**Hand-over after the customer visit: waiter robot**

The customer leases equipment to family restaurants that are short of floor staff and want an attraction. They need a waiter robot: a human-shaped figure that follows tape from kitchen to table, offers the dishes, waits until the guests have taken them or send it away, and drives on round its loop. They expect to take 200 a year. It is a middle-priced product: cost matters, but guests see it close up.

- **Figure:** 1550 mm tall, 30 kg, no wider than 600 mm.
- **Turning:** it faces the guests by turning on the spot inside a 1.1 m circle.
- **Dishes:** 10 kg a trip, on at least 0.14 m² of flat surface, all between 700 and 1100 mm above the floor, so that seated guests can help themselves.
- **Travel:** 0.5 m/s. It stops within 300 mm for an obstacle.
- **Floor:** magnetic tape 30 mm wide and 125 kHz markers are already laid, in one-way loops. Floors are hard and level, with some ramps of 1:12. Fully loaded, it must not start to tip on these, even in an emergency stop.
- **Guests:** someone may press down with 100 N anywhere on the edge of whatever holds the dishes. It must not start to tip.
- **Supply:** 12 V, 28 W on average, 8 hours on a charge. The customer's chargers give 14.6 V and 5 A, and should fill it within 6 hours.
- **Screen:** the customer's 10.1 inch tablet, 235 x 143 x 8 mm, 5 V, faces the guests. The robot also speaks.
- **Safety:** an emergency stop to IEC 60947-5-5. Without power the robot stands still, also on a ramp.
- **Surroundings:** indoors, with spilled drinks but no hosing down.

Processes and suppliers are open.

**Design reasoning**

### What decides the layout

The dishes hang out in front of a tall, light figure, so tipping forward rules the design. From the estimated weights of the parts, the loaded robot weighs 44.8 kg (439 N), with its centre of mass 59 mm ahead of the drive axle and 520 mm up. Three cases count: a 100 N hand on the front edge, a 1:12 ramp, and a stop on that ramp.

### Two trays, one above the other

A single tray on the hands is about 357 mm wide inside. For 0.14 m² it needs 392 mm of depth, 137 mm more than the tray I choose, and its load moves forward with it. Two trays give 255 x 357 and 219 x 313 mm of flat floor, 0.16 m² together, and reach only 460 mm ahead of the axle. Dishes stand at 986 and 788 mm. I plan 6 kg above and 4 kg below.

### Turning on the middle

Two driven wheels 380 mm apart turn the robot about the point between them. The furthest tray corner then sweeps a circle of 0.97 m. With the drive axle at the rear, 172 mm further back, that circle grows to 1.30 m, which is too much.

### Keeping the tail down

Castors at the front are the cheap choice. A 50 mm castor wheel sweeps a circle of 49 mm radius and trails by 23 mm. Inside the hem, 243 mm ahead, it cannot meet the floor beyond 171 mm. That leaves 439 x 0.112 - 121 x 0.171 = 28.5 N m, or 99 N at the tray's edge, which just misses the 100 N. (The sprung drive wheels take 121 N of the weight.)

Omni wheels neither trail nor swing. The inner pair stands 212 mm ahead, on either side of the tape. A second pair, 175 mm ahead and 250 mm apart, stands out toward the trays' corners. Now 439 x 0.153 - 121 x 0.212 = 42 N m remains. The tail starts to lift at 42 / 0.248 = 169 N on the middle of the front edge, and at about 150 N on a corner.

This includes a steel counterweight, 30 mm thick and 5.2 kg, over the rear castors. Without it 51 x 0.383 = 20 N m is lost, and the edge takes only about 90 N. The battery stands on it.

### Drive wheels that follow a ramp

With front wheels at 212 mm and trailing castors at 195 mm behind, the foot of a 1:12 ramp drops away under the axle by 212 x 195 / 407 / 12 = 8.5 mm. Fixed drive wheels would hang in the air. Each drive unit therefore slides on two posts, 9 mm up and 10 mm down. Two springs of 20 N and the unit's own weight load each wheel with about 60 N. Stiffer springs would grip better but take load off the tail. A 6 mm anti-roll bar ties both units, so they rise together freely but resist leaning.

### Torque, grip and brakes

- **Torque:** the ramp asks 439 x 0.083 = 36 N and rolling about 13 N, so 49 x 0.075 / 2 = 1.8 N m a wheel. The 12 V, 35 W motors with 40:1 planetary heads give 2.7 N m rated.
- **Speed:** 75 rpm on 150 mm wheels is 0.59 m/s.
- **Grip:** 121 N at a dry friction of 0.6 gives 73 N. At the foot of a ramp the four springs stretch by 8.5 mm and leave 121 - 4 x 8.5 x 20 / 14 = 72 N on the wheels. That is 43 N of grip, against about 33 N needed there.
- **Holding:** spring-applied brakes of 0.04 N m give 1.6 N m at each wheel, 43 N together against the ramp's 36 N.

A jaw coupling keeps wheel loads off the gearhead. Two 6201 bearings lie inside the dished wheel and carry them.

### A steel skeleton in a rigid figure

Moving arms look lively, but one shoulder must hold 100 x 0.449 N m from the hand and 15 N m from its share of the dishes: 60 N m, some twenty times a drive motor's rating. The arms are fixed.

Each hides a bent steel tube, 20 x 2 mm, plugged into an aluminium yoke and held by an 8 mm shoulder screw. The 60 N m presses the pin with 60 / 0.016 = 3750 N on each wall of the tube. Over 8 mm of pin and about 2 mm of wall that is some 230 MPa, which leaves S235 nothing in hand. The tubes are S355. The column is 40 x 40 x 2 mm tube in S235. It sees 75 N m over about 3500 mm³, or 21 MPa.

Steel brackets of 3 mm sheet join the hands to both trays. In 2 mm, their top flanges would come near yield under a hand on the lower tray's corner. The thicker sheet, with its web 1.5 mm further out, sees (2 / 3)² x 24 / 22.5 = 47% of that stress. The shells carry no dishes.

### Shells for two hundred a year

Injection moulds for a skirt this size are hard to pay back at 200 a year, and hand-laid laminate takes much labour. I form the shells from ABS sheet.

- **Torso, head and arms** are formed over raised tools, so the inside, where ribs are bonded, is the true face.
- **The skirt** uses hollow tools, which make its outside true.
- **Small curved pieces** such as the waist band are printed in resin.
- **Flat ribs, plates and decks** are laser cut.
- **Skirt lugs and switch boxes**, 1200 and 400 a year, are moulded in plain two-part moulds.

The torso laps over the skirt with a 2 mm gap. A metre of ABS grows about 1.6 mm over 20 degrees.

### Senses, power and leads

A magnetic sensor 14 mm above the floor reads the tape, and a reader behind it the markers. Sonar low in the skirt, a level-looking probe between the trays and two infrared rangers under the upper tray watch ahead. Four ports in the belly see whether dishes remain on the upper tray, and a touch switch on each bracket sends the robot away.

The 12 V, 20 Ah battery holds 240 Wh. The stop button and the emergency stop lie in series with the drive relay's coil and both brakes, so either one, or a dead supply, stops the wheels. One ribbon runs up the column to a board at the waist, which shares it out. Arm leads part at plugs in the shoulders.

### Building and servicing

The base is built first: drives on their posts, front wheels and castors from below, then decks, column and yoke. The bonded skirt drops over the column onto six pegs, and the torso follows. The arms push in up to their stops and are pinned straight down the open neck; the head closes it.

A door in the skirt's back opens on battery, fuse, relay and boards. For the drives, four foot screws and two lug screws come out through it, and two people lift the figure off.

### Check against the brief

- **Height 1550 mm; width 520 mm; circle 0.97 m:** met.
- **Mass 30 kg:** missed. The parts add up to about 35 kg, 5.2 of it counterweight. That must shrink by what the longer base below allows; whatever then exceeds 30 kg is a question for the buyer.
- **Dishes:** 0.16 m², 788 to 986 mm: met. Arms and column carry the 10 kg; the sag of the ABS trays, also under hot plates, is to be worked out.
- **Leaving once the dishes are taken:** missed for the lower tray, which no sensor watches; there the guests must use the touch switch. On the upper tray low plates are to be tested, as the ports look 49 mm above its floor. Both trays must rest on load cells, which notice any plate but cost some height and more leads in the arms.
- **Speed:** met, 0.59 m/s at most.
- **Stopping:** braking is capped at 0.8 m/s², which takes 0.16 m from 0.5 m/s. Sensing delay is to be tested.
- **100 N on an edge:** no tipping by calculation, up to about 150 N at the worst corner. To be tested, together with the brackets' top flanges.
- **Ramps:** not shown. Standing or driving down 1:12 uses 19 of the 42 N m. In an emergency stop the brakes and the rolling resistance hold back with 56 N in all, which takes 56 N x 0.52 m = 29; braking at the cap takes 38. At a ramp's crest the drive springs leave only about 31 N m, of which a stop takes some 28, without gearhead friction or dishes set forward. The longer base below must cover both. To be tested.
- **Standing without power on 1:12:** met on a dry ramp, 43 N against 36. On a wet one grip decides, so that is to be tested.
- **Tape and markers:** the sensors stand 14 and 18 mm up, and about 22 and 26 at a ramp's foot. Their range there must be checked with the supplier, and tested at 0.5 m/s.
- **12 V, tablet, speech:** met, by a 12 V battery, a 235.6 x 143.6 mm pocket with 5 V, and a 3 W loudspeaker.
- **Emergency stop standard:** the button is drawn to IEC 60947-5-5; its certificate is still to be obtained.
- **Eight hours:** 240 / 28 = 8.6 h when new, if the average draw holds, but 6.9 h once the battery has aged to 80%. So a larger one must be chosen. To be tested.
- **Charging:** 4 h at full current, or 4.7 h for a battery of 280 Wh, which still lasts eight hours at 80%, plus the tail of the charge. To be tested.
- **Spills:** the top deck shelters the boards below it, but nothing is sealed. The dish sensor board behind its open ports, the loudspeaker behind its grille, the rangers and the touch switches must be sealed first. To be tested.
- **Cost:** not costed; to be done before release.

Still open: from rest, the small front wheels climb only about a 1 mm edge, and turning on the spot takes their 13 mm rollers sideways over the tape. The buyer must say how thick the tape and how high the floor's edges are, and the wheels be sized to that.

What I can't accept: a guest leaning with more than about 15 kg still tips it. A forward push of 42 / 1.23 = 34 N at the stop button starts to lift the tail. The front wheels must move ahead, on a longer base and under a longer apron; how far is to be worked out for a hanging child, a slap on that button and a stop at a crest, gearhead friction included. At the load that tips the robot, the arm pins may bed slightly into their tubes, and a longer base raises that load and deepens the drop under the drive wheels at a ramp's foot, so arms, brackets, drive travel and drive springs must be sized anew with it. There is no bumper. Contact strips on the hem and the trays' front edges must cut the drives. From 0.5 m/s on the level the brakes and the rolling resistance then take 0.5² x 44.8 / (2 x 56) = 0.10 m. Down a 1:12 ramp, which pushes with 36 N, only 20 N are left and it takes 0.5² x 44.8 / (2 x 20) = 0.28 m. So how far the strips must give, and how slowly the robot must drive down ramps, is to be worked out.

The model that follows has none of these changes yet, and release waits for all of them.

design.py (build123d, millimetres) builds the pieces and their assembly, and ends with product, the parts list, where each made piece names the folder of its shop programs. Its other words: bodies: what moves as one, the first standing still; joins: how the copies of a body hold; joints: a tree, each at 0 in the pose drawn; stops: copies that meet at the end of a range; loops: pins that close a linkage; rolls: how it runs on the floor; springs: their two ends; cables: drawn only; order: each copy with the way it comes from, and how far; show: about six seconds of the product at work; along: threaded on before the wire is fixed; carries: the load of its use; yearly: how many are made in a year; spec: the ratings, loads, sizes and flows of such a product; drives: what moves each axis; tools: tool points with their payload. Part 1 of 4:

FILE: design.py
"""Tape-following waiter robot: a rigid figure with two trays on a sprung two-wheel base.

x points forward, y to the robot's left, z up; the origin lies on the floor midway between the drive wheels.
"""

import math
from bisect import bisect
from functools import cache
from itertools import accumulate

from build123d import *


UP = (Align.CENTER, Align.CENTER, Align.MIN)
CUT, KEEP = Mode.SUBTRACT, Mode.INTERSECT
SIDES = (1, -1)  # left, right
FAR = 2000
DRAFT = 1  # on moulded walls
CLEAR = {3: 3.4, 4: 4.5, 5: 5.5, 6: 6.6, 8: 8.2}  # holes that screws pass through
PITCH = {3: 0.5, 4: 0.7, 5: 0.8, 6: 1, 8: 1.25}

# ---------------------------------------------------------------- sizes of the figure
HEIGHT = 1550
HEM = 22
SEAM_X = -8  # where the front and back halves of torso and head meet
NECK_Z = 1348
SKIRT_WALL = 3.5
WALL = 2.5  # the mean wall of torso, head and arms; their inside is the tooled face, and the seams are sanded flush before painting
SHELL_SHEET, CHEST_SHEET, BACK_SHEET = 4, 5, 3.5  # the sheets that head and arms, chest and back are formed from
BOND = 0.15  # glue line between shells
FILL = 0.2  # glue line at ribs, cup and shoulders: the open halves spring to fit, and gap-filling methacrylate takes up the rest
UNDER = -SKIRT_WALL - BOND  # the white skirt sides lie this far below the apron's face

# height, back, front, half width, x of the widest line, fullness before and behind it, bust
# The soft crease down each side of the chest is drawn as a swell
BODY = [(-30, -220, 220, 220, 0, 2, 2, 0), (HEM, -247, 247, 247, 0, 2, 2, 0), (50, -255, 255, 255, 0, 2, 2, 0), (90, -260, 260, 260, 0, 2, 2, 0),
        (150, -261, 263, 260, 1, 2.05, 2, 0), (230, -255, 265, 256, 5, 2.1, 2, 0), (330, -242, 261, 247, 10, 2.1, 2, 0), (440, -223, 250, 232, 14, 2.05, 2, 0),
        (550, -199, 233, 213, 18, 2, 2, 0), (660, -167, 212, 187, 24, 2, 2, 0), (770, -125, 186, 154, 31, 2, 2, 0), (860, -85, 154, 122, 33, 2.05, 2.05, 0),
        (920, -56, 132, 101, 27, 2.2, 2.1, 0), (970, -44, 121, 94, 10, 2.4, 2.2, 0), (1020, -44, 119, 97, SEAM_X, 2.55, 2.3, 0), (1070, -53, 122, 107, SEAM_X, 2.55, 2.4, 3),
        (1130, -68, 129, 119, SEAM_X, 2.4, 2.5, 7), (1185, -79, 132, 127, SEAM_X, 2.3, 2.5, 11), (1222, -82, 117, 130, SEAM_X, 2.25, 2.5, 5), (1249, -79, 89, 125, SEAM_X, 2.3, 2.4, 0),
        (1269, -72, 64, 99, SEAM_X, 2.2, 2.2, 0), (1289, -60, 44, 62, SEAM_X, 2, 2, 0), (1308, -50, 33, 41, SEAM_X, 2, 2, 0), (1328, -46, 29, 35, SEAM_X, 2, 2, 0),
        (NECK_Z, -47, 31, 36, SEAM_X, 2, 2, 0), (1375, -50, 34, 39, SEAM_X, 2, 2, 0)]
HEAD = [(z, back, front, half, SEAM_X, 2, 2, 0) for z, back, front, half in (
    (1328, -34, 12, 22), (NECK_Z, -47, 32, 36), (1365, -60, 56, 51), (1390, -79, 74, 69), (1428, -98, 84, 84), (1466, -104, 85, 87), (1502, -94, 77, 78),
    (1528, -71, 55, 57), (1543, -44, 29, 33), (1548, -26, 11, 17), (HEIGHT, -12, -4, 4))]

SHOULDER_X, SHOULDER_Y, SHOULDER_Z = 11, 173, 1204
SHOULDER_R, SHOULDER_HALF = 41, 38
ARM_LEAN = 18  # the upper arm swings forward
ARM_TOE = 6  # the forearm points inward
FOREARM_Z = 955
# from the shoulder's centre: forward, up, lean of the section, half depth, half width, fullness
ARM = [(-rise * math.sin(math.radians(ARM_LEAN)), rise * math.cos(math.radians(ARM_LEAN)), ARM_LEAN, SHOULDER_R * girth, SHOULDER_HALF * girth, 2)
       for rise, girth in ((SHOULDER_R * math.sin(math.radians(a)), math.cos(math.radians(a))) for a in (83, 66, 45, 22, 0))]
ARM += [(13, -41, ARM_LEAN, 40, 36, 2), (39, -119, ARM_LEAN, 36, 32, 2), (63, -192, ARM_LEAN, 33, 30, 2), (75, -223, 35, 34, 30, 2), (97, -242, 68, 31, 30, 2), (135, -247, 88, 26, 29, 2),
        (205, -249, 90, 20, 28, 2.2), (265, -250, 90, 21, 35, 2.4), (320, -249, 90, 21, 39, 2.4), (355, -247, 90, 17, 32, 2.4), (370, -246, 90, 10, 19, 2.2), (375, -246, 90, 4, 6, 2)]
CAP_R, CAP_HALF, CAP_MITRE = 43.5, 40.5, 47  # shoulder cap
RIM_FACE, RIM_W, RIM_PLAY, RIM_FLARE, RIM_DEEP = 43, 3.5, 1.4, 8, 26  # the torso's lip round it: from the shoulder's centre, width, gap, degrees, depth

# Trimmed edges: across or degrees round, then height.
CUT_TURN = 50  # the side cutters stand this far round from the front
APRON_X = 40  # the apron meets the waist band here
APRON_EDGE = [(80, HEM), (96, 130), (108, 280), (112, 400), (102, 560), (85, 660), (58, 765), (APRON_X, 815), (8, 882), (-14, 925), (-34, 953), (-60, 968)]  # from the side: x, z
WAIST_Z = 1025  # torso's lower edge at the back
WAIST_GAP, NECK_GAP = 2, 0.6  # the torso laps over the skirt, which is free to grow with warmth
BIB_EDGE = [(0, 907), (6, 909), (13, 915), (27, 936), (42, 970), (60, 1000), (76, 1016), (90, WAIST_Z), (105, 1032)]  # degrees round from the front, z
BIB_RUN_OUT = [(-5, 912), (-2, 908), (1, 907)]  # in the apron each cutter runs out past the middle
SIDE_FRONT, SIDE_TOP = 130, 975  # the skirt sides run on under apron and band to here
SIDE_SLANT = (62, 760)  # their front corner is cut off from this x to this z
HATCH = [(0, 952), (38, 947), (66, 924), (80, 872), (68, 828), (36, 807), (0, 803)]  # from behind: y, z
HATCH_GAP = 1
HATCH_SCREW = (872, 146)  # height, degrees round from the front
VISOR = [(0, 1470), (24, 1471), (45, 1475), (62, 1475), (73, 1464), (76, 1446), (72, 1428), (60, 1408), (43, 1391), (22, 1379), (0, 1375)]  # from the front: y, z
ACCENT = [(34, 1046), (37, 1051), (46, 1054), (60, 1061), (75, 1072), (82, 1073), (83, 1062), (73, 1040), (59, 1024), (46, 1023), (37, 1033)]  # degrees round, z
ACCENT_T, ACCENT_EDGE = 2, 1.5


# ---------------------------------------------------------------- sculpted bodies
def smooth(rows, run):
    """The natural cubic spline through rows, as a function of the distance along them."""
    steps = [b - a for a, b in zip(run, run[1:])]
    rates = [[(v - u) / h for u, v in zip(a, b)] for a, b, h in zip(rows, rows[1:], steps)]
    slopes = [rates[0], *rates]
    for _ in range(25):
        inner = [[(g * (3 * p - a) + h * (3 * q - b)) / (2 * (g + h)) for p, q, a, b in zip(rates[k], rates[k + 1], slopes[k], slopes[k + 2])] for k, (h, g) in enumerate(zip(steps, steps[1:]))]
        slopes = [[(3 * r - s) / 2 for r, s in zip(rates[0], slopes[1])], *inner, [(3 * r - s) / 2 for r, s in zip(rates[-1], slopes[-2])]]

    @cache
    def row(s):
        k = min(max(bisect(run, s) - 1, 0), len(steps) - 1)
        h, t = steps[k], (s - run[k]) / steps[k]
        return [(1 + 2 * t) * (1 - t) ** 2 * a + t * (1 - t) ** 2 * h * p + t * t * (3 - 2 * t) * b + t * t * (t - 1) * h * q for a, b, p, q in zip(rows[k], rows[k + 1], slopes[k], slopes[k + 1])]

    return row


def oval(turn, fullness):
    """A point of the unit superellipse; fullness 2 is a circle."""
    c, s = math.cos(math.radians(turn)), math.sin(math.radians(turn))
    r = (abs(c) ** fullness + abs(s) ** fullness) ** (-1 / fullness)
    return c * r, s * r


def upright(turn, z, back, front, half, mid, before, behind, bust):
    """A point of a level section of body or head."""
    u, v = oval(turn, before if math.cos(math.radians(turn)) > 0 else behind)
    swell = bust * math.exp(-(((abs(v) - 0.5) / 0.24) ** 2)) * math.tanh(2.5 * u * u)
    return Vector(mid + (u * (front - mid) + swell if u > 0 else u * (mid - back)), v * half, z)


def limb(turn, x, z, lean, deep, wide, fullness):
    """A point of a section across the arm."""
    u, v = oval(-turn, fullness)
    return Vector(x + u * deep * math.cos(math.radians(lean)), v * wide, z + u * deep * math.sin(math.radians(lean)))


class Form:
    """A smooth surface through rows of sizes, and the solids that lie a given depth above or below it."""

    def __init__(self, section, rows, along):
        self.section = section
        self.run = [0, *accumulate(math.dist([a[i] for i in along], [b[i] for i in along]) for a, b in zip(rows, rows[1:]))]
        self.row = smooth(rows, self.run)

    def frame(self, s, turn, lift=0):
        """The point lifted off the surface, and the outward normal."""
        at = lambda s, turn: self.section(turn, *self.row(s))
        normal = (at(s, turn + 0.5) - at(s, turn - 0.5)).cross(at(s + 0.5, turn) - at(s - 0.5, turn)).normalized()
        return at(s, turn) + normal * lift, normal

    def where(self, column, size):
        """How far along the rows that size is reached."""
        low, high = 0, self.run[-1]
        while high - low > 0.001:
            low, high = ((low + high) / 2, high) if self.row((low + high) / 2)[column] / size < 1 else (low, (low + high) / 2)
        return low

    def seat(self, z, turn, lift=0):
        """The plane that touches an upright form at that height: z outward, x level."""
        point, normal = self.frame(self.where(0, z), turn, lift)
        return Plane(point, x_dir=Vector(0, 0, 1).cross(normal), z_dir=normal)

    def levels(self, rows):
        run = self.run[slice(*rows)]
        return [a + (b - a) * k / 3 for a, b in zip(run, run[1:]) for k in range(3)] + run[-1:]

    def curve(self, s, lift, turns, flat, periodic=False):
        points = [self.frame(s, turn, lift)[0] for turn in turns]
        if flat:  # the loft's ends are plane
            middle = sum((self.frame(s, turn, lift)[0] for turn in (0, 90, 180, 270)), Vector()) / 4
            axis = (self.section(0, *self.row(s)) - self.section(180, *self.row(s))).cross(Vector(0, 1, 0)).normalized()
            points = [p - axis * (p - middle).dot(axis) for p in points]
        return Edge.make_spline(points, periodic=periodic, parameters=list(range(len(points) + periodic)))

    @cache
    def solid(self, lift=0, rows=(0, None)):
        """The whole body, lofted from one row to another."""
        levels, turns = self.levels(rows), [7.5 * k + 142.5 for k in range(48)]
        return Solid.make_loft([Wire([self.curve(s, lift, turns, s in (levels[0], levels[-1]), True)]) for s in levels])

    @cache
    def wall(self, outer, inner, sector, rows):
        """A sector of the wall between two depths; without an inner depth it is filled to its chord."""
        levels, turns, wires = self.levels(rows), [sector[0] + 7.5 * k for k in range(round((sector[1] - sector[0]) / 7.5) + 1)], []
        for s in levels:
            faces = [self.curve(s, lift, turns, s in (levels[0], levels[-1])) for lift in (outer, inner) if lift is not None]
            ends = [Edge.make_line(faces[0] @ end, faces[1] @ end) for end in (0, 1)] if inner is not None else [Edge.make_line(faces[0] @ 1, faces[0] @ 0)]
            wires.append(Wire([*faces, *ends]))
        return Solid.make_loft(wires)


body_form, head_form, arm_form = Form(upright, BODY, (0, 3)), Form(upright, HEAD, (0, 3)), Form(limb, ARM, (0, 1, 3))
FRONT, BACK, LEFT = (-105, 105), (75, 285), (-15, 195)  # sectors, in degrees round from the front
skirt = lambda outer, inner, sector: body_form.wall(outer, inner, sector, (0, 16))
waist = lambda outer, inner, sector: body_form.wall(outer, inner, sector, (9, 17))
torso = lambda outer, inner, sector: body_form.wall(outer, inner, sector, (11, None))
head, arm = head_form.solid, arm_form.solid


def block(x=(-FAR, FAR), y=(-FAR, FAR), z=(-FAR, FAR)):
    """A box between the given faces."""
    (x0, x1), (y0, y1), (z0, z1) = sorted(x), sorted(y), sorted(z)
    return Solid.make_box(x1 - x0, y1 - y0, z1 - z0, Plane((x0, y0, z0)))


def polar(radius, turn):
    return radius * math.cos(math.radians(turn)), radius * math.sin(math.radians(turn))


def facing(turn):
    """An upright sketch plane through the origin that looks so many degrees round from the front."""
    c, s = math.cos(math.radians(turn)), math.sin(math.radians(turn))
    return Plane((0, 0, 0), x_dir=(-s, c, 0), z_dir=(c, s, 0))


def seen(plane, point):
    return tuple(plane.to_local_coords(point))[:2]


def prism(outline, plane, start=0, end=FAR):
    return Solid.extrude(plane.offset(start) * outline, plane.z_dir * (end - start))


def loop(points, grow=0):
    """A smooth closed outline, grown all round."""
    laps = [*points, *points, *points, points[0]]
    run = [0, *accumulate(map(math.dist, laps, laps[1:]))]
    curve, outward = smooth(laps, run), Vector(0, 0, math.copysign(1, sum(a[0] * b[1] - a[1] * b[0] for a, b in zip(points, laps[1:]))))
    place = lambda s: Vector(curve(s)) + (Vector(curve(s + 0.1)) - Vector(curve(s - 0.1))).normalized().cross(outward) * grow
    return Face(Wire([Edge.make_spline([place(run[-1] * (1 + k / 60) / 3) for k in range(60)], periodic=True)]))
def both_halves(half):
    return [*half, *((-y, z) for y, z in half[-2:0:-1])]


def bounded(points, *corners):
    """The area between a smooth edge and straight lines through the corners."""
    ends = [points[-1], *corners, points[0]]
    return Face(Wire([Edge.make_spline([Vector(*p) for p in points]), *(Edge.make_line(a, b) for a, b in zip(ends, ends[1:]))]))


def mirrored(shape):
    return shape.mirror(Plane.XZ)


def rod(d, start, end, plane=Plane.XY, mode=Mode.ADD):
    """A cylinder along the plane's normal between two heights."""
    add(Solid.make_cylinder(d / 2, abs(end - start), plane.offset(min(start, end))), mode=mode)


def across(x=0, y=0, z=0, way=(1, 0, 0)):
    return Plane((x, y, z), z_dir=way)


def insert_pin(thread, deep, at=(0, 0)):
    """The mould's pin for a heat-set insert, up from z = 0; it tapers from the insert's size."""
    return Solid.make_cone((thread + 1) / 2, (thread + 1) / 2 - deep * 0.01, deep, Plane((*at, 0)))


SEAM_RIB_T = 8  # flat ribs lie across the seams of torso, head and arms: both halves are bonded onto them


def seam_rib(form, view, play, deep, *runs):
    """It follows the inside of a wall. runs: degrees round the form, and from where to where along it."""
    path = [(start + (end - start) * k / 60, turn) for turn, start, end in runs for k in range(61)]
    with BuildPart() as backing:
        with BuildSketch():
            with BuildLine():
                outer, inner = (Spline(*[seen(view, form.frame(s, turn, -WALL - depth)[0]) for s, turn in path]) for depth in (play, play + deep))
                Line(outer @ 0, inner @ 0)
                Line(outer @ 1, inner @ 1)
            make_face()
        extrude(amount=SEAM_RIB_T, dir=(0, 0, 1))
    return backing.part


# ---------------------------------------------------------------- skirt
BUTTON_SEAT, PROBE_SEAT, BUTTON_HOLE = body_form.seat(882, 0, 0.1), body_form.seat(840, 0), 22.25
PROBE_RING, PROBE_TAB = (28, 1.5), (5, 7)  # the ring round the probe: across, thick; the tab that hangs plumb from it: wide, long
PROBE_NOSE, PROBE_BODY = (14, 7), (17, 16)  # across, long
PROBE_AIM = Plane(PROBE_SEAT.origin - Vector(5, 0, 0), x_dir=(0, 1, 0), z_dir=(1, 0, 0))  # the probe's shoulder; it looks level, between the trays
STOP_SEAT = body_form.seat(1228, 180)
DOOR_W, DOOR_Z, DOOR_R, DOOR_FRAME_T = 228, (58, 560), 20, 6  # the service door at the back, which opens a hand's height over the top deck
SOCKET_SEAT, SOCKET_HOLE = body_form.seat(DOOR_Z[1] + 45, -163, UNDER), 16.25  # the charging socket
SWITCH_SEAT = body_form.seat(DOOR_Z[1] + 45, 163, UNDER)  # the key switch
HALT_SEAT, HALT_HOLE = body_form.seat(675, 160, UNDER), 22.5  # the emergency stop, IEC 60947-5-5
PORT_D, PORT_PITCH, PORT_Z = 13, 22, 142
PORTS = [across(body_form.seat(z, 0).origin.X, 0, z) for z in (PORT_Z - PORT_PITCH / 2, PORT_Z + PORT_PITCH / 2)]
LINING = UNDER - SKIRT_WALL - BOND  # what is bonded inside the skirt sides starts here
BAND, BAND_BACK_T, SPIGOT_Y = (52.5, 307.5), 6.5, 60  # the waist band: its sector, its wall under the spigot, where that ends
DOOR_SEATS = [body_form.seat(z, side * turn, UNDER) for z, turn in ((DOOR_Z[0] + 7, 162), (DOOR_Z[1] - 6, 158)) for side in SIDES]
STRIP_HALF, STRIP_Z = 20, (DOOR_Z[1] + 15, 780)
BIB_STRIP, BIB_STRIP_T, BIB_LAP = (22.5, 45), 2.5, 16  # its sector, its wall, and how far it reaches above and below the bib's edge
HATCH_SEATS = [body_form.seat(HATCH_SCREW[0], side * HATCH_SCREW[1], UNDER) for side in SIDES]
HATCH_LAP, HATCH_LEDGE, HATCH_FRAME_T, HATCH_SECTOR = 13, 14, 4, (127.5, 232.5)
BASE_Z, BASE_T = 28, 5  # underside and thickness of the base plate
FLOOR_Z = BASE_Z + BASE_T
LUG_R, LUG_W, LUG_H, LUG_BOSS = 224, 40, 28, 9
LUG_TURNS = [side * turn for side in SIDES for turn in (64, 116, 140)]
PEG_D, PEG_TIP, PEG_SEAT, PEG_L, PEG_HOLE = 8, 3.5, 4, 10, 8.6  # under each lug, a pointed peg finds its hole in the base plate
LUG_REACH = 15  # from the peg inward to the screw
LUG_SCREWS = [polar(LUG_R - LUG_REACH, side * max(LUG_TURNS)) for side in SIDES]  # the two beside the door are screwed down from above


@cache
def apron_trim():
    """What the left side cutter takes off the apron's flank."""
    points = []
    for x, z in APRON_EDGE[:9]:
        turn = min(range(50, 130), key=lambda turn: abs(body_form.seat(z, turn).origin.X - x))
        points.append(seen(facing(CUT_TURN), body_form.seat(z, turn).origin))
    points[0] = (points[0][0], HEM - 1)
    return bounded(points, (300, points[-1][1]), (300, 0), (points[0][0] - 10, 0))


@cache
def bib_trim(above):
    """What the left side cutter takes off above or below the edge of the bib."""
    edge = [*BIB_RUN_OUT, *BIB_EDGE[1:]] if above else BIB_EDGE
    points = [seen(facing(CUT_TURN), body_form.seat(z, turn).origin - Vector(0, 0, WAIST_GAP * above)) for turn, z in edge]
    (u0, z0), (u1, z1) = points[0], points[-1]
    return bounded(points, (u1, 1100), (u0 + 10, 1100), (u0 + 10, z0 + 50)) if above else bounded(points, (300, z1), (300, 880), (u0, 880))


def trim_both_sides(outline):
    cutter = prism(outline, facing(CUT_TURN), 0, 300)
    add(cutter + mirrored(cutter), mode=CUT)


hatch_outline = lambda grow=0: loop(both_halves(HATCH), grow)
from_behind = lambda outline: prism(outline, Plane.YZ, -FAR, 0)


def door_outline(grow=0, square=False):
    outline = Face.make_rect(DOOR_W + 2 * grow, DOOR_Z[1] - DOOR_Z[0] + 2 * grow, Plane((0, sum(DOOR_Z) / 2, 0)))
    return outline if square else outline.fillet_2d(DOOR_R + grow, outline.vertices())


def make_apron():
    with BuildPart() as apron:
        add(skirt(0, -SKIRT_WALL, FRONT) & block(x=(APRON_X, FAR), z=(HEM, WAIST_Z)))
        trim_both_sides(apron_trim())
        trim_both_sides(bib_trim(True))
        for seat in (BUTTON_SEAT, PROBE_SEAT):
            rod(BUTTON_HOLE, -8, 8, seat, CUT)
        for port in PORTS:
            rod(PORT_D, -8, 8, port, CUT)
    return apron.part


def make_probe_ring():
    """It lies on the sloping apron with z = 0, and holds the probe level."""
    aim, (wide, thick) = Plane(PROBE_SEAT.location.inverse() * PROBE_AIM.location), PROBE_RING
    with BuildPart() as holder:
        with BuildSketch():
            Circle(wide / 2)
            with Locations((0, -wide / 2)):
                SlotOverall(2 * PROBE_TAB[1], PROBE_TAB[0], rotation=90)
        extrude(amount=thick)
        fillet(holder.edges().group_by(Axis.Z)[-1], 0.6)
        rod(BUTTON_HOLE - 0.3, -wide / 2, 0)
        split(bisect_by=aim)
        rod(PROBE_NOSE[0] + 0.2, -1, wide, aim, CUT)
    return holder.part


def side_slant():
    x, z = SIDE_SLANT
    top, foot = (Vector(x, SIDE_TOP) + Vector(SIDE_FRONT - x, z - SIDE_TOP) * share for share in (-0.15, 1.3))
    return Face(Wire.make_polygon([top, foot, (foot.X, top.Y)]))


@cache
def skirt_side():
    with BuildPart() as side:
        add(skirt(UNDER, UNDER - SKIRT_WALL, LEFT) & block(x=(-FAR, SIDE_FRONT), y=(BOND / 2, FAR), z=(HEM, SIDE_TOP)))
        add(prism(side_slant(), Plane.XZ, -FAR, 0), mode=CUT)
        add(from_behind(hatch_outline()), mode=CUT)
        add(from_behind(door_outline()), mode=CUT)
    return side.part


def make_left_skirt_side():
    with BuildPart() as side:
        add(skirt_side())
        rod(BUTTON_HOLE, -8, 8, SWITCH_SEAT, CUT)
        rod(HALT_HOLE, -8, 8, HALT_SEAT, CUT)
    return side.part


def make_right_skirt_side():
    with BuildPart() as side:
        add(mirror(skirt_side(), Plane.XZ, mode=Mode.PRIVATE))
        rod(SOCKET_HOLE, -8, 8, SOCKET_SEAT, CUT)
    return side.part


def make_seam_strip():
    with BuildPart() as strip:
        add(skirt(LINING, LINING - WALL, BACK) & block(y=(-STRIP_HALF, STRIP_HALF), z=STRIP_Z))
    return strip.part


def make_hatch():
    with BuildPart() as hatch:
        add(waist(UNDER, UNDER - SKIRT_WALL, BACK) & from_behind(hatch_outline(-HATCH_GAP)))
        for seat in HATCH_SEATS:
            rod(CLEAR[4], -8, 8, seat, CUT)
    return hatch.part


def make_hatch_frame():
    with BuildPart() as frame:
        add(waist(LINING, LINING - HATCH_FRAME_T, HATCH_SECTOR) & from_behind(hatch_outline(HATCH_LAP)))
        add(from_behind(hatch_outline(-HATCH_LEDGE)), mode=CUT)
        for seat in HATCH_SEATS:
            rod(14, -14, -SKIRT_WALL - 1, seat)
            rod(5.1, -12, 0, seat, CUT)  # for a bonded M4 insert
    return frame.part


def make_service_door():
    with BuildPart() as door:
        add(skirt(UNDER, UNDER - SKIRT_WALL, BACK) & from_behind(door_outline(-HATCH_GAP)))
        for seat in DOOR_SEATS:
            rod(CLEAR[4], -8, 8, seat, CUT)
    return door.part


def make_door_frame():
    """It ties both skirt sides together round the opening."""
    with BuildPart() as frame:
        add(skirt(LINING, LINING - DOOR_FRAME_T, BACK) & from_behind(door_outline(HATCH_LAP, square=True)))
        add(from_behind(door_outline(-HATCH_LEDGE)), mode=CUT)
        for seat in DOOR_SEATS:
            rod(5, -14, 0, seat, CUT)  # for an M4 insert
    return frame.part


@cache
def bib_strip():
    """The left one: bonded inside the apron, it rises behind the bib and keeps the torso from swinging back."""
    view, back = facing(CUT_TURN), -SKIRT_WALL - BOND
    edge = [seen(view, body_form.seat(z, turn).origin) for turn, z in BIB_EDGE[1:7]]
    below = lambda rise: prism(bounded([(u, z + rise) for u, z in edge], (edge[-1][0], 850), (edge[0][0], 850)), view, 0, 300)
    with BuildPart() as strip:
        add(waist(-WALL - 0.4, back - BIB_STRIP_T, BIB_STRIP) & below(BIB_LAP))
        add(waist(0, back, FRONT) & below(0.5 - WAIST_GAP), mode=CUT)
        add(below(-BIB_LAP), mode=CUT)
    return strip.part


def make_left_bib_strip():
    return bib_strip()


def make_right_bib_strip():
    with BuildPart() as strip:
        add(mirror(bib_strip(), Plane.XZ, mode=Mode.PRIVATE))
    return strip.part


def make_waist_band():
    edge, top, rise = APRON_EDGE[6:], WAIST_Z - WAIST_GAP, 11
    with BuildPart() as band:
        add(waist(0, -SKIRT_WALL, BAND) & prism(bounded(edge, (edge[-1][0], top), (edge[0][0], top)), Plane.XZ, -FAR / 2, FAR / 2))
        add(block(x=(APRON_X - BOND, FAR)), mode=CUT)
        trim_both_sides(bib_trim(True))
        add(waist(-2, -BAND_BACK_T, BACK) & block(x=(-FAR, SEAM_X), z=(SIDE_TOP + 3, top - 2)))
        root = (waist(-WALL - 0.4, -2 * WALL - 0.4, BACK) & block(y=(-SPIGOT_Y, SPIGOT_Y), z=(top - rise, top - 1))).faces().sort_by(Axis.Z)[-1]
        add(Solid.extrude(root.moved(Pos(0, 0, -4)), (0, 0, rise + 4)))  # spigot in the torso
    return band.part


lug_room = lambda lift: skirt(lift, None, LEFT).moved(Pos(0, -LUG_R, -FLOOR_Z))


def make_skirt_lug():
    """Its origin lies on the peg's root; y points outward."""
    taper = math.tan(math.radians(DRAFT))
    with BuildPart() as lug:
        with BuildSketch():
            with Locations((0, 25)):
                Rectangle(LUG_W, 34)
        extrude(amount=LUG_H, taper=DRAFT)
        add(lug_room(LINING - WALL), mode=CUT)
        with BuildSketch():
            Polygon((-5, -LUG_REACH), (5, -LUG_REACH), (LUG_W / 2 - 1, 30), (1 - LUG_W / 2, 30), align=None)
        extrude(amount=3)
        with BuildSketch():
            with Locations((0, -LUG_REACH)):
                Circle(6)
                Rectangle(3, LUG_REACH + 32, align=(Align.CENTER, Align.MIN))
            Circle(PEG_D / 2 + 0.5)
        extrude(amount=LUG_BOSS, taper=DRAFT)
        add(lug_room(LINING), mode=KEEP)
        add(turned((0, 0), (PEG_D, 0), (PEG_D - 2 * PEG_SEAT * taper, -PEG_SEAT), (PEG_TIP, -PEG_L), (0, -PEG_L)))
        add(turned((0, LUG_BOSS), (PEG_D - 3, LUG_BOSS), (PEG_D - 4, -PEG_SEAT), (2, 2.5 - PEG_L), (0, 2.5 - PEG_L)), mode=CUT)
        add(turned((0, 0), (CLEAR[5], 0), (CLEAR[5] + 2 * LUG_BOSS * taper, LUG_BOSS), (0, LUG_BOSS)).moved(Pos(0, -LUG_REACH)), mode=CUT)
    return lug.part


# ---------------------------------------------------------------- torso
TUBE_D, TUBE_WALL, TUBE_BEND = 20, 2, 40  # the steel tube in each arm
TUBE_BOLT = 10  # its pin, from the robot's middle
LEAD_DROP, LEAD_HOLE, PLUG_HOLE = 22, 10, 14  # the arm's plug lies this far under the tube; holes for its socket and for it
BELLY_Z, BELLY_D, BELLY_Y = 1035, 8, (-48, -16, 16, 48)
SPEAKER_SEAT = body_form.seat(943, 0)
GRILLE_D, GRILLE_STEP = 3, 5.5
GRILLE = [polar(ring * GRILLE_STEP, 90 + 60 * k / ring) for ring in (1, 2, 3) for k in range(6 * ring)]
SCREEN = Plane((162, 0, 1185), x_dir=(0, 1, 0), z_dir=(math.cos(math.radians(18)), 0, math.sin(math.radians(18))))  # the bezel's face
SCREEN_LEAD = 14
COLLAR_Z, COLLAR_FLOOR, NECK_BORE, SLEEVE_D = 1301, 12, 54, 10
PIN_WAY, EYE_WAY, EYE_WAY_Y = 16, 13, 19  # ways through the collar for the arm pins and the eyes' plug
TORSO_SEAM = (1040, 1298)
NECK_SCREW_Z, NECK_DIMPLE = 1326, 24.7  # the set screws seat in dimples of the head's spigot, at this radius
NECK_SCREWS = [across(SEAM_X, 0, NECK_SCREW_Z, facing(turn).z_dir) for turn in (135, -135)]


def make_torso_front():
    with BuildPart() as front:
        add(torso(0, -WALL, FRONT) & block(x=(SEAM_X + BOND / 2, FAR), z=(BIB_EDGE[0][1] + 0.2, NECK_Z)))
        trim_both_sides(bib_trim(False))
        rod(TUBE_D + 2, -200, 200, across(SHOULDER_X, 0, SHOULDER_Z, (0, 1, 0)), CUT)
        rod(LEAD_HOLE, -200, 200, across(SHOULDER_X, 0, SHOULDER_Z - LEAD_DROP, (0, 1, 0)), CUT)
        rod(SCREEN_LEAD, -60, 0, SCREEN, CUT)
        with BuildSketch(Plane.YZ):
            with Locations(*[(y, BELLY_Z) for y in BELLY_Y]):
                Circle(BELLY_D / 2)
        extrude(amount=200, mode=CUT)
        with BuildSketch(SPEAKER_SEAT):
            with Locations(*GRILLE):
                Circle(GRILLE_D / 2)
        extrude(amount=10, both=True, mode=CUT)
    return front.part


def make_torso_back():
    with BuildPart() as back:
        add(torso(0, -WALL, BACK) & block(x=(-FAR, SEAM_X - BOND / 2), z=(WAIST_Z, NECK_Z)))
        rod(BUTTON_HOLE, -8, 8, STOP_SEAT, CUT)
        for screw in NECK_SCREWS:
            rod(CLEAR[4], 0, 60, screw, CUT)
    return back.part


@cache
def accent():
    view = facing(55)
    with BuildPart() as pad:
        add(waist(BOND + ACCENT_T, BOND, (0, 105)) & prism(loop([seen(view, body_form.seat(z, turn).origin) for turn, z in ACCENT]), view))
        fillet(pad.faces().sort_by(SortBy.AREA)[-2:].sort_by(Axis((0, 0, 0), view.z_dir))[-1].edges(), ACCENT_EDGE)
    return pad.part


def make_left_accent():
    return accent()


def make_right_accent():
    with BuildPart() as pad:
        add(mirror(accent(), Plane.XZ, mode=Mode.PRIVATE))
    return pad.part


def make_torso_seam_rib():
    return seam_rib(body_form, Plane.YZ, FILL, SEAM_RIB_T, (90, *(body_form.where(0, z) for z in TORSO_SEAM)))


def make_neck_collar():
    """Its floor is screwed down on the neck post."""
    axis = across(SEAM_X, 0, COLLAR_Z, (0, 0, 1))
    with BuildPart() as collar:
        add(body_form.solid(-WALL - BOND, (20, None)) & block(z=(COLLAR_Z + COLLAR_FLOOR, NECK_Z)))
        rod(NECK_BORE + 12, 0, COLLAR_FLOOR, axis)
        rod(NECK_BORE, COLLAR_FLOOR, 60, axis, CUT)
        rod(SLEEVE_D + 0.4, 0, COLLAR_FLOOR, axis, CUT)
        rod(EYE_WAY, 0, COLLAR_FLOOR, across(SEAM_X, EYE_WAY_Y, COLLAR_Z, (0, 0, 1)), CUT)
        for side in SIDES:
            rod(PIN_WAY, 0, 60, across(SHOULDER_X, side * TUBE_BOLT, COLLAR_Z, (0, 0, 1)), CUT)
        for screw in NECK_SCREWS:
            rod(5, 0, 60, screw, CUT)  # for an M4 insert
    return collar.part


# ---------------------------------------------------------------- head
EYE_Z, EYE_Y, EYE_X = 1441, 30, 48  # EYE_X: the back of the eye board
CUP_D, CUP_H = 92, 16
EYE_POST = (16, 19)  # y and z of its screws
visor_outline = lambda grow=0: loop(both_halves(VISOR), grow)
from_front = lambda outline: prism(outline, Plane.YZ)


def make_head_front():
    with BuildPart() as front:
        add(head() & block(x=(SEAM_X + BOND / 2, FAR), z=(NECK_Z + NECK_GAP, FAR)))
        add(head(-WALL), mode=CUT)
        add(from_front(visor_outline()), mode=CUT)
    return front.part


def make_head_back():
    with BuildPart() as back:
        add(head() & block(x=(-FAR, SEAM_X - BOND / 2), z=(NECK_Z + NECK_GAP, FAR)))
        add(head(-WALL), mode=CUT)
    return back.part


def make_visor():
    with BuildPart() as visor:
        add(head() & from_front(visor_outline(-BOND)))
        add(head(-WALL), mode=CUT)
    return visor.part


def make_head_seam_rib():
    foot, crown = head_form.where(0, NECK_Z + CUP_H + 2), head_form.run[-3]
    return seam_rib(head_form, Plane.YZ, FILL, SEAM_RIB_T, (90, foot, crown), (-90, crown, foot))


def make_head_core():
    """The spigot that stands in the neck, the cup that the head is bonded round, and the mast of the eye board."""
    axis, foot, cup, mast = across(SEAM_X, 0, 0, (0, 0, 1)), COLLAR_Z + COLLAR_FLOOR, NECK_Z + CUP_H, SEAM_X + 30
    with BuildPart() as core:
        add(head(-WALL - FILL) & block(z=(NECK_Z + NECK_GAP, cup)))
        rod(CUP_D, foot, cup, axis, KEEP)
        rod(NECK_BORE - 0.6, foot, cup, axis)
        rod(NECK_BORE - 9, foot, cup, axis, CUT)
        for screw in NECK_SCREWS:
            rod(CLEAR[4], NECK_DIMPLE, NECK_BORE, screw, CUT)
        add(block(x=(mast, mast + 6), y=(-EYE_POST[0] - 5, EYE_POST[0] + 5), z=(cup, EYE_Z + EYE_POST[1] + 5)))
        add(block(x=(mast - 6, mast), y=(-2, 2), z=(cup, EYE_Z - 22)))
        rod(22, mast - 1, mast + 7, across(z=EYE_Z), CUT)  # way for the plug
        for y in SIDES:
            for z in SIDES:
                post = across(0, y * EYE_POST[0], EYE_Z + z * EYE_POST[1])
                rod(8, mast, EYE_X, post)
                rod(2.3, EYE_X - 10, EYE_X, post, CUT)
    return core.part


# ---------------------------------------------------------------- arms
# Arm pieces have their origin at the shoulder's centre; x runs along the forearm.
arm_place = lambda side: Location((SHOULDER_X, side * SHOULDER_Y, SHOULDER_Z), (0, 0, -side * ARM_TOE))
FOREARM = FOREARM_Z - SHOULDER_Z
ARM_ENTRY = 4  # the tube leaves the inner half this far forward
HAND_POSTS, HAND_POST_Y, HAND_HOLE = (262, 322), 17, 9.5
WRIST_LEAD = (225, 13)  # x and y of the hole for the leads
RIB_T, RIB_DROP, RIB_REACH = 5, 120, 200
UPPER_RIB, FOREARM_RIB = (32.8, 29.2, 2), (17.4, 25, 2.15)  # half depth, half width, fullness
ELBOW = (-FOREARM * math.tan(math.radians(ARM_LEAN)), 0, FOREARM)
TUBE_END, TUBE_START = 340, 1  # along the forearm; from the robot's middle
TUBE_BOLT_HOLE = 8  # reamed H7 for an ISO 7379 shoulder screw, which keeps the arm from rocking
TUBE_BOLT_SINK = 9.5  # its lead-in
HAND_PLATE_T = 5


def arm_holes(side, outer):
    """Plane, diameter, start and end of each hole in a half of that side's arm."""
    if outer:
        return [(across(x, side * HAND_POST_Y, FOREARM, (0, 0, 1)), HAND_HOLE, -30, 30) for x in HAND_POSTS]
    return [(across(ARM_ENTRY, 0, 0, (0, -side, 0)), 25, 0, 50), (across(ARM_ENTRY, 0, -LEAD_DROP, (0, -side, 0)), PLUG_HOLE, 0, 50),
            (across(WRIST_LEAD[0], -side * WRIST_LEAD[1], FOREARM, (0, 0, -1)), LEAD_HOLE, 0, 30)]


@cache
def arm_shell():  # each arm is formed in two halves
    return (arm() & block(y=(BOND / 2, FAR))) - arm(-WALL)


def arm_half(side, outer):
    with BuildPart() as half:
        add(arm_shell() if (side > 0) == outer else mirror(arm_shell(), Plane.XZ, mode=Mode.PRIVATE))
        for plane, d, start, end in arm_holes(side, outer):
            rod(d, start, end, plane, CUT)
    return half.part


def make_left_outer_arm():
    return arm_half(1, True)


def make_left_inner_arm():
    return arm_half(1, False)


def make_right_outer_arm():
    return arm_half(-1, True)


def make_right_inner_arm():
    return arm_half(-1, False)


@cache
def shoulder_cap():
    """The left one: a dome over the arm's top that runs on as a sleeve to the torso."""
    lean, mitre = math.radians(ARM_LEAN), math.radians(CAP_MITRE)
    with BuildPart() as cap:
        with BuildSketch():
            for r, half, mode in ((CAP_R, CAP_HALF, Mode.ADD), (SHOULDER_R + FILL, SHOULDER_HALF + FILL, CUT)):
                Ellipse(r, half, mode=mode)
                Rectangle(2 * r, 80, align=(Align.CENTER, Align.MAX), mode=mode)
            split(bisect_by=Plane.YZ)
        revolve(axis=Axis.Y)
        split(bisect_by=Plane((0, 0, 0), z_dir=(-math.sin(mitre) * math.sin(lean), -math.cos(mitre), math.sin(mitre) * math.cos(lean))))
        add(torso(0.6, None, LEFT).moved(arm_place(1).inverse()), mode=CUT)
    return cap.part


def make_left_shoulder_cap():
    return shoulder_cap()


def make_right_shoulder_cap():
    with BuildPart() as cap:
        add(mirror(shoulder_cap(), Plane.XZ, mode=Mode.PRIVATE))
    return cap.part


@cache
def shoulder_rim():
    """The left one: the raised lip in which the torso meets the arm's root. It is bonded on, as it would lock a formed half on its tool"""
    bore, flare = CAP_R + RIM_PLAY, RIM_DEEP * math.tan(math.radians(RIM_FLARE))
    with BuildPart() as rim:
        with BuildSketch() as section:
            Polygon((bore, -RIM_FACE), (bore, -RIM_FACE - RIM_DEEP), (bore + RIM_W + flare, -RIM_FACE - RIM_DEEP), (bore + RIM_W, -RIM_FACE), align=None)
            fillet(section.vertices().group_by(Axis.Y)[-1].sort_by(Axis.X)[-1], RIM_W - 1)
        revolve(axis=Axis.Y)
        add(torso(FILL, None, LEFT).moved(arm_place(1).inverse()), mode=CUT)
    return rim.part


def make_left_shoulder_rim():
    return shoulder_rim()


def make_right_shoulder_rim():
    with BuildPart() as rim:
        add(mirror(shoulder_rim(), Plane.XZ, mode=Mode.PRIVATE))
    return rim.part


def rib(half_depth, half_width, fullness):
    """Its slot opens to -y, for the tube and the leads."""
    with BuildPart() as plate:
        with BuildSketch():
            add(loop([(half_depth * u, half_width * v) for u, v in (oval(10 * k - 85, fullness) for k in range(36))]))
            Circle(TUBE_D / 2 + 0.1, mode=CUT)
            Rectangle(TUBE_D + 0.2, 50, align=(Align.CENTER, Align.MAX), mode=CUT)
        extrude(amount=RIB_T)
    return plate.part


def make_upper_arm_rib():
    return rib(*UPPER_RIB)


def make_forearm_rib():
    return rib(*FOREARM_RIB)


# The seam's ribs run from one cross rib to the next.
UPPER_RIB_AT, FOREARM_RIB_AT = arm_form.where(1, -RIB_DROP), arm_form.where(0, RIB_REACH)
arm_seam = lambda *runs, play=2 * FILL: seam_rib(arm_form, Plane.XZ, play, 5, *runs)


def make_shoulder_seam_rib():
    crown, end = arm_form.run[1], UPPER_RIB_AT - RIB_T
    return arm_seam((0, end, crown), (180, crown, end))


def make_front_elbow_seam_rib():
    return arm_seam((0, UPPER_RIB_AT + RIB_T, FOREARM_RIB_AT - RIB_T))


def make_rear_elbow_seam_rib():
    return arm_seam((180, UPPER_RIB_AT + RIB_T, FOREARM_RIB_AT - RIB_T))


def make_hand_seam_rib():
    wrist, tip = FOREARM_RIB_AT + RIB_T, arm_form.where(0, TUBE_END + 24)
    return arm_seam((0, wrist, tip), (180, tip, wrist), play=FILL)


def tube_corners(side):
    """The corners of the tube's centre line, from the shoulder's centre, square to the robot."""
    toed = lambda point: Vector(point).rotate(Axis.Z, -side * ARM_TOE)
    return [Vector(0, side * (TUBE_START - SHOULDER_Y), 0), Vector(), toed(ELBOW), toed((TUBE_END, 0, FOREARM))]


def arm_tube(side):
    corners = tube_corners(side)
    with BuildPart() as tube:
        with BuildLine() as path:
            FilletPolyline(*corners, radius=TUBE_BEND)
        with BuildSketch(Plane(corners[0], z_dir=(0, side, 0))):
            Circle(TUBE_D / 2)
            Circle(TUBE_D / 2 - TUBE_WALL, mode=CUT)
        sweep(path=path.line)
        with Locations((0, side * (TUBE_BOLT - SHOULDER_Y), TUBE_D / 2)):
            CounterSinkHole(TUBE_BOLT_HOLE / 2, TUBE_BOLT_SINK / 2, TUBE_D + 1, 90)
    return tube.part


def make_left_arm_tube():
    return arm_tube(1)


def make_right_arm_tube():
    return arm_tube(-1)


def make_hand_plate():
    """Welded to the tube's flank; the tray bracket's standoffs bear on it."""
    span = HAND_POSTS[1] - HAND_POSTS[0]
    with BuildPart() as plate:
        with BuildSketch():
            RectangleRounded(span + 20, 2 * (HAND_POST_Y - 9.55), 2)
            with GridLocations(span, 0, 2, 1):
                Circle(CLEAR[5] / 2, mode=CUT)
        extrude(amount=HAND_PLATE_T)
    return plate.part


# ---------------------------------------------------------------- holders in the torso
SPEAKER_BACK, SPEAKER_PITCH = 12, 33
DISH_X, DISH_SCREW_Y = 96, 32  # the face of the dish sensor's board
chest_room = lambda: torso(-WALL - BOND, None, FRONT)


def make_speaker_holder():
    with BuildPart() as holder:
        with BuildSketch():
            RectangleRounded(42, 42, 5)
            Circle(18, mode=CUT)
        extrude(amount=SPEAKER_BACK)
        add(chest_room().moved(SPEAKER_SEAT.offset(-SPEAKER_BACK).location.inverse()), mode=KEEP)
        with BuildSketch():
            with GridLocations(SPEAKER_PITCH, SPEAKER_PITCH, 2, 2):
                Circle(1.15)
        extrude(amount=SPEAKER_BACK, mode=CUT)
    return holder.part


def make_dish_sensor_hood():
    """A tunnel behind each belly port keeps the lamps' light from the receivers."""
    with BuildPart() as hood:
        with BuildSketch(Plane.YZ.offset(DISH_X)):
            with Locations((0, BELLY_Z)):
                SlotOverall(BELLY_Y[-1] * 2 + 13, 13)
            with Locations(*[(y, BELLY_Z) for y in BELLY_Y]):
                Circle(BELLY_D / 2, mode=CUT)
        extrude(amount=30)
        add(chest_room(), mode=KEEP)
        for side in SIDES:
            rod(2.3, DISH_X, DISH_X + 10, across(0, side * DISH_SCREW_Y, BELLY_Z), CUT)
    return hood.part


# ---------------------------------------------------------------- screen
SCREEN_W, SCREEN_H, SCREEN_R = 254, 158, 6
BEZEL_T, BEZEL_LIP, BEZEL_EDGE, BACK_T = 13, 2, 1.5, 3
WINDOW, POCKET_R = (222, 128), 3
TABLET = (235, 143, 8)  # 10.1 inch
POCKET = (TABLET[0] + 0.6, TABLET[1] + 0.6)
BEZEL_SCREWS, INSERT_DEEP = (245, 110), 7
VESA = 75  # VESA 75 pattern, four M4
MOUNT_FACE = SCREEN.offset(-BEZEL_T - BACK_T)


def make_screen_bezel():
    """Its face lies on z = 0."""
    with BuildPart() as bezel:
        with BuildSketch():
            RectangleRounded(SCREEN_W, SCREEN_H, SCREEN_R)
        extrude(amount=-BEZEL_T)
        fillet(bezel.edges().group_by(Axis.Z)[-1], BEZEL_EDGE)
        with BuildSketch():
            RectangleRounded(*WINDOW, POCKET_R)
        extrude(amount=-BEZEL_T, mode=CUT)
        with BuildSketch(Plane.XY.offset(-BEZEL_T)):
            RectangleRounded(*POCKET, POCKET_R)
        extrude(amount=BEZEL_T - BEZEL_LIP, mode=CUT)
        with BuildSketch(Plane.XY.offset(-BEZEL_T)):
            with GridLocations(*BEZEL_SCREWS, 2, 2):
                Circle(2)  # for an M3 insert
        extrude(amount=INSERT_DEEP, mode=CUT)
    return bezel.part


def make_screen_back():
    with BuildPart() as back:
        with BuildSketch():
            RectangleRounded(SCREEN_W, SCREEN_H, SCREEN_R)
            Circle(SCREEN_LEAD / 2, mode=CUT)
            with GridLocations(*BEZEL_SCREWS, 2, 2):
                Circle(CLEAR[3] / 2, mode=CUT)
            with GridLocations(VESA, VESA, 2, 2):
                Circle(CLEAR[4] / 2, mode=CUT)
        extrude(amount=BACK_T)
    return back.part

def make_screen_pad():
    """Foam that presses the tablet against the bezel's lip."""
    with BuildPart() as pad:
        with BuildSketch():
            RectangleRounded(TABLET[0] - 10, TABLET[1] - 10, 8)
            RectangleRounded(TABLET[0] - 50, TABLET[1] - 40, 8, mode=CUT)
        extrude(amount=4)
    return pad.part


def make_screen_mount():
    """Its face for the screen lies on z = 0, the chest below it."""
    with BuildPart() as mount:
        with BuildSketch():
            RectangleRounded(VESA + 14, VESA + 14, 7)
            RectangleRounded(VESA + 4, VESA + 4, 2, mode=CUT)
            with GridLocations(VESA, VESA, 2, 2):
                Circle(6)
        extrude(amount=-50)
        add(torso(BOND, None, FRONT).moved(MOUNT_FACE.location.inverse()), mode=CUT)
        with BuildSketch():
            with GridLocations(VESA, VESA, 2, 2):
                Circle(2.5)  # for an M4 insert
        extrude(amount=-8, mode=CUT)
    return mount.part


# ---------------------------------------------------------------- trays
TRAY_WALL, TRAY_RIM, TRAY_CORNER, TRAY_SLOPE = 2.8, 12, 32, 30
UPPER_TRAY, UPPER_TRAY_AT = (308, 410, 17), (294, 0, 1000)  # long, wide, deep; the middle of the rim's underside
LOWER_TRAY, LOWER_TRAY_AT = (270, 364, 15), (325, 0, 800)
BRACKET_Y, BRACKET_T, BRACKET_BEND = 185, 3, 3  # the web's inner face; sheet; inside radius
BRACKET_TOP = UPPER_TRAY_AT[2] - UPPER_TRAY[2]
BRACKET_FOOT = LOWER_TRAY_AT[2] - BRACKET_T
TOP_BAR, FOOT_BAR = (200, 403, 12, 42), (206, 398, 12, 16)  # from x, to x, height, width of the flange
WEB_X, WEB_Z, WEB_WIDE, WEB_LEAN, WEB_FLARE = 273, 936, 60, 18, 18  # the exit switch sits on this point
EXIT_W, EXIT_H, EXIT_DEEP, EXIT_WALL, EXIT_SCREW, EXIT_LEAD, EXIT_LEAD_D = 46, 76, 22, 2, 30, -16, 13
EXIT_BOSSES = [(0, side * EXIT_SCREW) for side in SIDES]
RANGER_X, RANGER_Y, RANGER_BODY = 408, 118, (13.5, 29.5, 13)
RANGER_DIP, RANGER_DROP = 30, 6  # each looks down past the lower tray's edge, and meets a table top 330 to 400 before it
POST_HOLE = 7.1  # for a clinch standoff M5
hand_post = lambda side, x: (arm_place(side) * Pos(x, side * HAND_POST_Y, 0)).position
web_point = lambda rise: (WEB_X - rise * math.sin(math.radians(WEB_LEAN)), WEB_Z + rise * math.cos(math.radians(WEB_LEAN)))


def bowl(long, wide, deep, inward=0, slab=(1, 0)):
    """A tray's underside as a solid, or the same a wall further in. slab: the height of the rim on it, and how far that stands out."""
    with BuildPart() as dish:
        cut = TRAY_RIM + inward * math.tan(math.radians(45 - TRAY_SLOPE / 2))
        with BuildSketch(Plane.XY.offset(inward)):
            RectangleRounded(long - 2 * cut, wide - 2 * cut, TRAY_CORNER - cut)
        extrude(amount=-deep, taper=TRAY_SLOPE)
        fillet(dish.edges().group_by(Axis.Z)[0], 8 - inward)
        with BuildSketch(Plane.XY.offset(inward)):
            RectangleRounded(long + 2 * slab[1], wide + 2 * slab[1], TRAY_CORNER + slab[1])
        extrude(amount=slab[0])
        rim = dish.faces().filter_by(Plane.XY).sort_by(Axis.Z)[1]
        fillet(rim.inner_wires()[0].edges(), 2 + inward)
    return dish.part


def tray(size):
    with BuildPart() as dish:
        add(bowl(*size, slab=(TRAY_WALL + 1, 0)))
        add(bowl(*size, TRAY_WALL, slab=(5, 5)), mode=CUT)
    return dish.part


def make_upper_tray():
    return tray(UPPER_TRAY)


def make_lower_tray():
    return tray(LOWER_TRAY)


def bracket_web():
    """The flat part between the two bends, on x and z."""
    low, high = BRACKET_FOOT + BRACKET_T + BRACKET_BEND, BRACKET_TOP - BRACKET_T - BRACKET_BEND
    foot, top = BRACKET_FOOT + FOOT_BAR[2], BRACKET_TOP - TOP_BAR[2]
    edge = lambda z, side: (WEB_X - (z - WEB_Z) * math.tan(math.radians(WEB_LEAN)) + side * WEB_WIDE / 2 / math.cos(math.radians(WEB_LEAN)), z)
    with BuildSketch(mode=Mode.PRIVATE) as web:
        Polygon((FOOT_BAR[0], low), (FOOT_BAR[1], low), (FOOT_BAR[1], foot), edge(foot, 1), edge(top, 1), (TOP_BAR[1], top), (TOP_BAR[1], high), (TOP_BAR[0], high), (TOP_BAR[0], top),
                edge(top, -1), edge(foot, -1), (FOOT_BAR[0], foot), align=None)
        corners = [v for v in web.vertices() if low + 1 < v.Y < high - 1]
        fillet([v for v in corners if abs(v.X - edge(v.Y, 0)[0]) < WEB_WIDE], WEB_FLARE)
        fillet([v for v in web.vertices() if low + 1 < v.Y < high - 1 and v.X in (*TOP_BAR[:2], *FOOT_BAR[:2])], 3)
        with Locations(web_point(EXIT_SCREW), web_point(-EXIT_SCREW)):
            Circle(CLEAR[3] / 2, mode=CUT)
        with Locations(web_point(EXIT_LEAD)):
            Circle(EXIT_LEAD_D / 2, mode=CUT)
    return web.sketch


def folded(points, thickness, radius):
    """The section of a strip bent along a line through the middle of the sheet."""
    path = Wire.make_polygon(points, close=False)
    path = path.fillet_2d(radius + thickness / 2, [v for v in path.vertices() if all(math.dist(tuple(v)[:2], points[end]) > 1e-6 for end in (0, -1))])
    sides = [path.offset_2d(thickness / 2, side=side, closed=False) for side in (Side.LEFT, Side.RIGHT)]
    ends = [Edge.make_line(*(min(side.vertices(), key=lambda v: math.dist(tuple(v)[:2], points[end])) for side in sides)) for end in (0, -1)]
    return Face(Wire([*sides[0].edges(), *sides[1].edges(), *ends]))


@cache
def tray_bracket():
    """The left one."""
    middle, outside, leg = BRACKET_Y + BRACKET_T / 2, BRACKET_Y + BRACKET_T, BRACKET_T / 2 + BRACKET_BEND + 1
    with BuildPart() as bracket:
        add(prism(bracket_web().face(), Plane.XZ, -outside, -BRACKET_Y))
        for (start, end, _, flange), z, way in ((TOP_BAR, BRACKET_TOP - BRACKET_T / 2, -1), (FOOT_BAR, BRACKET_FOOT + BRACKET_T / 2, 1)):
            add(prism(folded([(outside - flange, z), (middle, z), (middle, z + way * leg)], BRACKET_T, BRACKET_BEND), Plane.YZ, start, end))
        for x in HAND_POSTS:
            rod(POST_HOLE, BRACKET_TOP - 5, BRACKET_TOP, across(*tuple(hand_post(1, x))[:2], 0, (0, 0, 1)), CUT)
    return bracket.part


def make_left_tray_bracket():
    return tray_bracket()


def make_right_tray_bracket():
    with BuildPart() as bracket:
        add(mirror(tray_bracket(), Plane.XZ, mode=Mode.PRIVATE))
    return bracket.part


def make_ranger_wedge():
    """Its face for the tray lies on z = 0."""
    (long, wide, _), slope = RANGER_BODY, math.tan(math.radians(RANGER_DIP))
    half = long / 2 * math.cos(math.radians(RANGER_DIP))
    with BuildPart() as wedge:
        with BuildSketch(Plane.XZ):
            Polygon((half, 0), (-half, 0), (-half, half * slope - RANGER_DROP), (half, -half * slope - RANGER_DROP), align=None)
        extrude(amount=wide / 2, both=True)
    return wedge.part


def exit_box_room(inward):
    """The box's outside as a solid, or the room a wall further in."""
    with BuildPart() as room:
        with BuildSketch(Plane.XY.offset(EXIT_DEEP)):
            RectangleRounded(EXIT_W - 2 * inward, EXIT_H - 2 * inward, 3.5 - inward)
        extrude(amount=inward - EXIT_DEEP, taper=DRAFT)
    return room.part


def make_exit_switch_box():
    with BuildPart() as box:
        add(exit_box_room(0))
        add(exit_box_room(EXIT_WALL), mode=CUT)
        with BuildSketch():
            with Locations(*EXIT_BOSSES):
                Circle(4.4)
        extrude(amount=INSERT_DEEP + 1.5, taper=DRAFT)
        rod(EXIT_LEAD_D, 0, EXIT_WALL, across(0, EXIT_LEAD, 0, (0, 0, 1)), CUT)
        for place in EXIT_BOSSES:
            add(insert_pin(3, INSERT_DEEP, place), mode=CUT)
    return box.part


# ---------------------------------------------------------------- chassis
def grid(x, y, at=(0, 0)):
    """Four places, x and y to each side of a middle."""
    return [(at[0] + i * x, at[1] + j * y) for j in SIDES for i in SIDES]


def holes(d, places):
    with Locations(*places):
        Circle(d / 2, mode=CUT)


BASE_D, NOTCH_X, NOTCH_Y = 470, 113, 124
WHEEL_D, WHEEL_W, TRACK = 150, 40, 380
WHEEL_NOTCH = (146, TRACK / 2 - WHEEL_W / 2 - 4)  # its length, and its floor from the middle
# The front wheels are omni wheels, which neither trail nor swing, and so meet the floor just inside the hem.
# The inner pair straddles the guide tape; the outer pair takes what presses on the trays' corners and sides.
OMNI_INNER, OMNI_OUTER, OMNI_D = (212, 35), (175, 125), 50  # each pair from the drive axle and from the middle; diameter
OMNI_PLACES = [(x, side * y) for x, y in (OMNI_INNER, OMNI_OUTER) for side in SIDES]
OMNI_SLOT, OMNI_ROOM = 30, 3  # the width of each one's slot in the base plate, and the gap behind it
FRONT_AXLE_D, FRONT_AXLE_L, FRONT_AXLE_FLATS = 8, 58, 2 * BASE_Z - OMNI_D
FRONT_AXLE_SEAT = OMNI_SLOT - 1  # what stays round under the wheel
FRONT_AXLE_HOLES = [side * (OMNI_SLOT / 2 + 7) for side in SIDES]
FRONT_AXLE_SCREWS = [(x, y + along) for x, y in OMNI_PLACES for along in FRONT_AXLE_HOLES]
CASTOR_X, CASTOR_Y = 172, 72  # behind the axle, from the middle
CASTOR_D = 50  # wheel diameter
CASTOR_W = 20  # tread width
CASTOR_H = 70  # total height, floor to plate top
CASTOR_PL = 60  # plate length
CASTOR_PW = 60  # plate width
CASTOR_PT = 2  # plate thickness
CASTOR_HX = 48  # bolt holes apart, along the plate's length
CASTOR_HY = 48  # bolt holes apart, along its width
CASTOR_HOLE = 6.2  # bolt hole
CASTOR_OFF = 23  # axle behind the swivel axis
CASTOR_HUB = 25  # hub length, between the fork's legs
CASTOR_AXLE = 6  # axle bolt
CASTOR_T = 2  # fork sheet thickness
CASTOR_RACE = 40  # diameter of the swivel bearing
CASTOR_RH = 8  # height of the swivel bearing
CARRIAGE_T, CARRIAGE_W = 3, 236  # castor bracket: sheet and radius, width
CARRIAGE_HEEL, CARRIAGE_RISER, CARRIAGE_TOE = 82, 118, 205  # behind the axle
WEIGHT_X, WEIGHT_T, WEIGHT_CORNER, WEIGHT_TAP = (123, 220), 30, (16, 32), 10  # the counterweight, behind the axle
CARRIAGE_SCREWS = [(96, y) for y in (-80, -30, 30, 80)]
CLINCH_HOLE = {3: 4.2, 4: 5.4, 5: 6.4, 6: 8.7}
POST_X, POST_Y = 52, 151
PILLARS, PILLAR_D, LONG_PILLAR, SHORT_PILLAR, PILLAR_STUD, PILLAR_TAP = grid(100, 125), 16, 200, 190, 14, 16  # a hand with a driver fits between the decks
DECK, DECK_T, DECK_Z = (230, 280), 3, FLOOR_Z + LONG_PILLAR
TOP_Z = DECK_Z + DECK_T + SHORT_PILLAR
BATTERY, BATTERY_PLAY = (77, 181, 167), 0.3
SHELF_Z = CASTOR_H + CARRIAGE_T
BATTERY_X, BATTERY_Z = BATTERY[0] / 2 + BATTERY_PLAY - WEIGHT_X[1], SHELF_Z + WEIGHT_T  # it stands on the counterweight, and slides out through the door
STRAP_W, STRAP_T, STRAP_HOOK, STRAP_PAD, STRAP_BOLT, STRAP_TAP = 40, 2, 16, 3, 11, 12
CRADLE_T, CRADLE_RIM, CRADLE_L = 8, 12, 72
TAPE_X, READER_X, FLOOR_LEAD = 62, -8, (28, 0)
SENSOR_SCREWS = [(TAPE_X, 70), (TAPE_X, -70), (READER_X, 22), (READER_X, -22)]
BAR_D, BAR_X, BAR_ARM, BAR_ARM_Y, BAR_BEND = 6, 92, 56, 105, 20  # anti-roll bar, soft enough to keep both drive wheels on an uneven floor
BAR_BLOCK, BAR_BLOCK_Y, BAR_BOLT, BAR_PLAY = (36, 15, 28), 66, 11, 0.1
BAR_Z = FLOOR_Z + BAR_BLOCK[2]
BAR_SCREWS = grid(BAR_BOLT, BAR_BLOCK_Y, (BAR_X, 0))
BASE_TAPS = {3: FRONT_AXLE_SCREWS, 4: SENSOR_SCREWS, 5: [*((-x, y) for x, y in CARRIAGE_SCREWS), *BAR_SCREWS, *LUG_SCREWS]}
COLUMN, COLUMN_WALL, COLUMN_R = 40, 2, 4
FOOT, FOOT_BOLT, FOOT_VENT = 120, 48, 25
YOKE_X, YOKE_L, YOKE_H, YOKE_BORE, HEAD_PLATE_T = (-19, 41), 110, 40, 20.2, 8
YOKE_TOP, PIN_SEAT = 14, -14  # its top and the floor that each arm pin is screwed down on, from the shoulders' axis
YOKE_STOP = TUBE_START - 0.1  # the floor of each tube's socket, from the middle
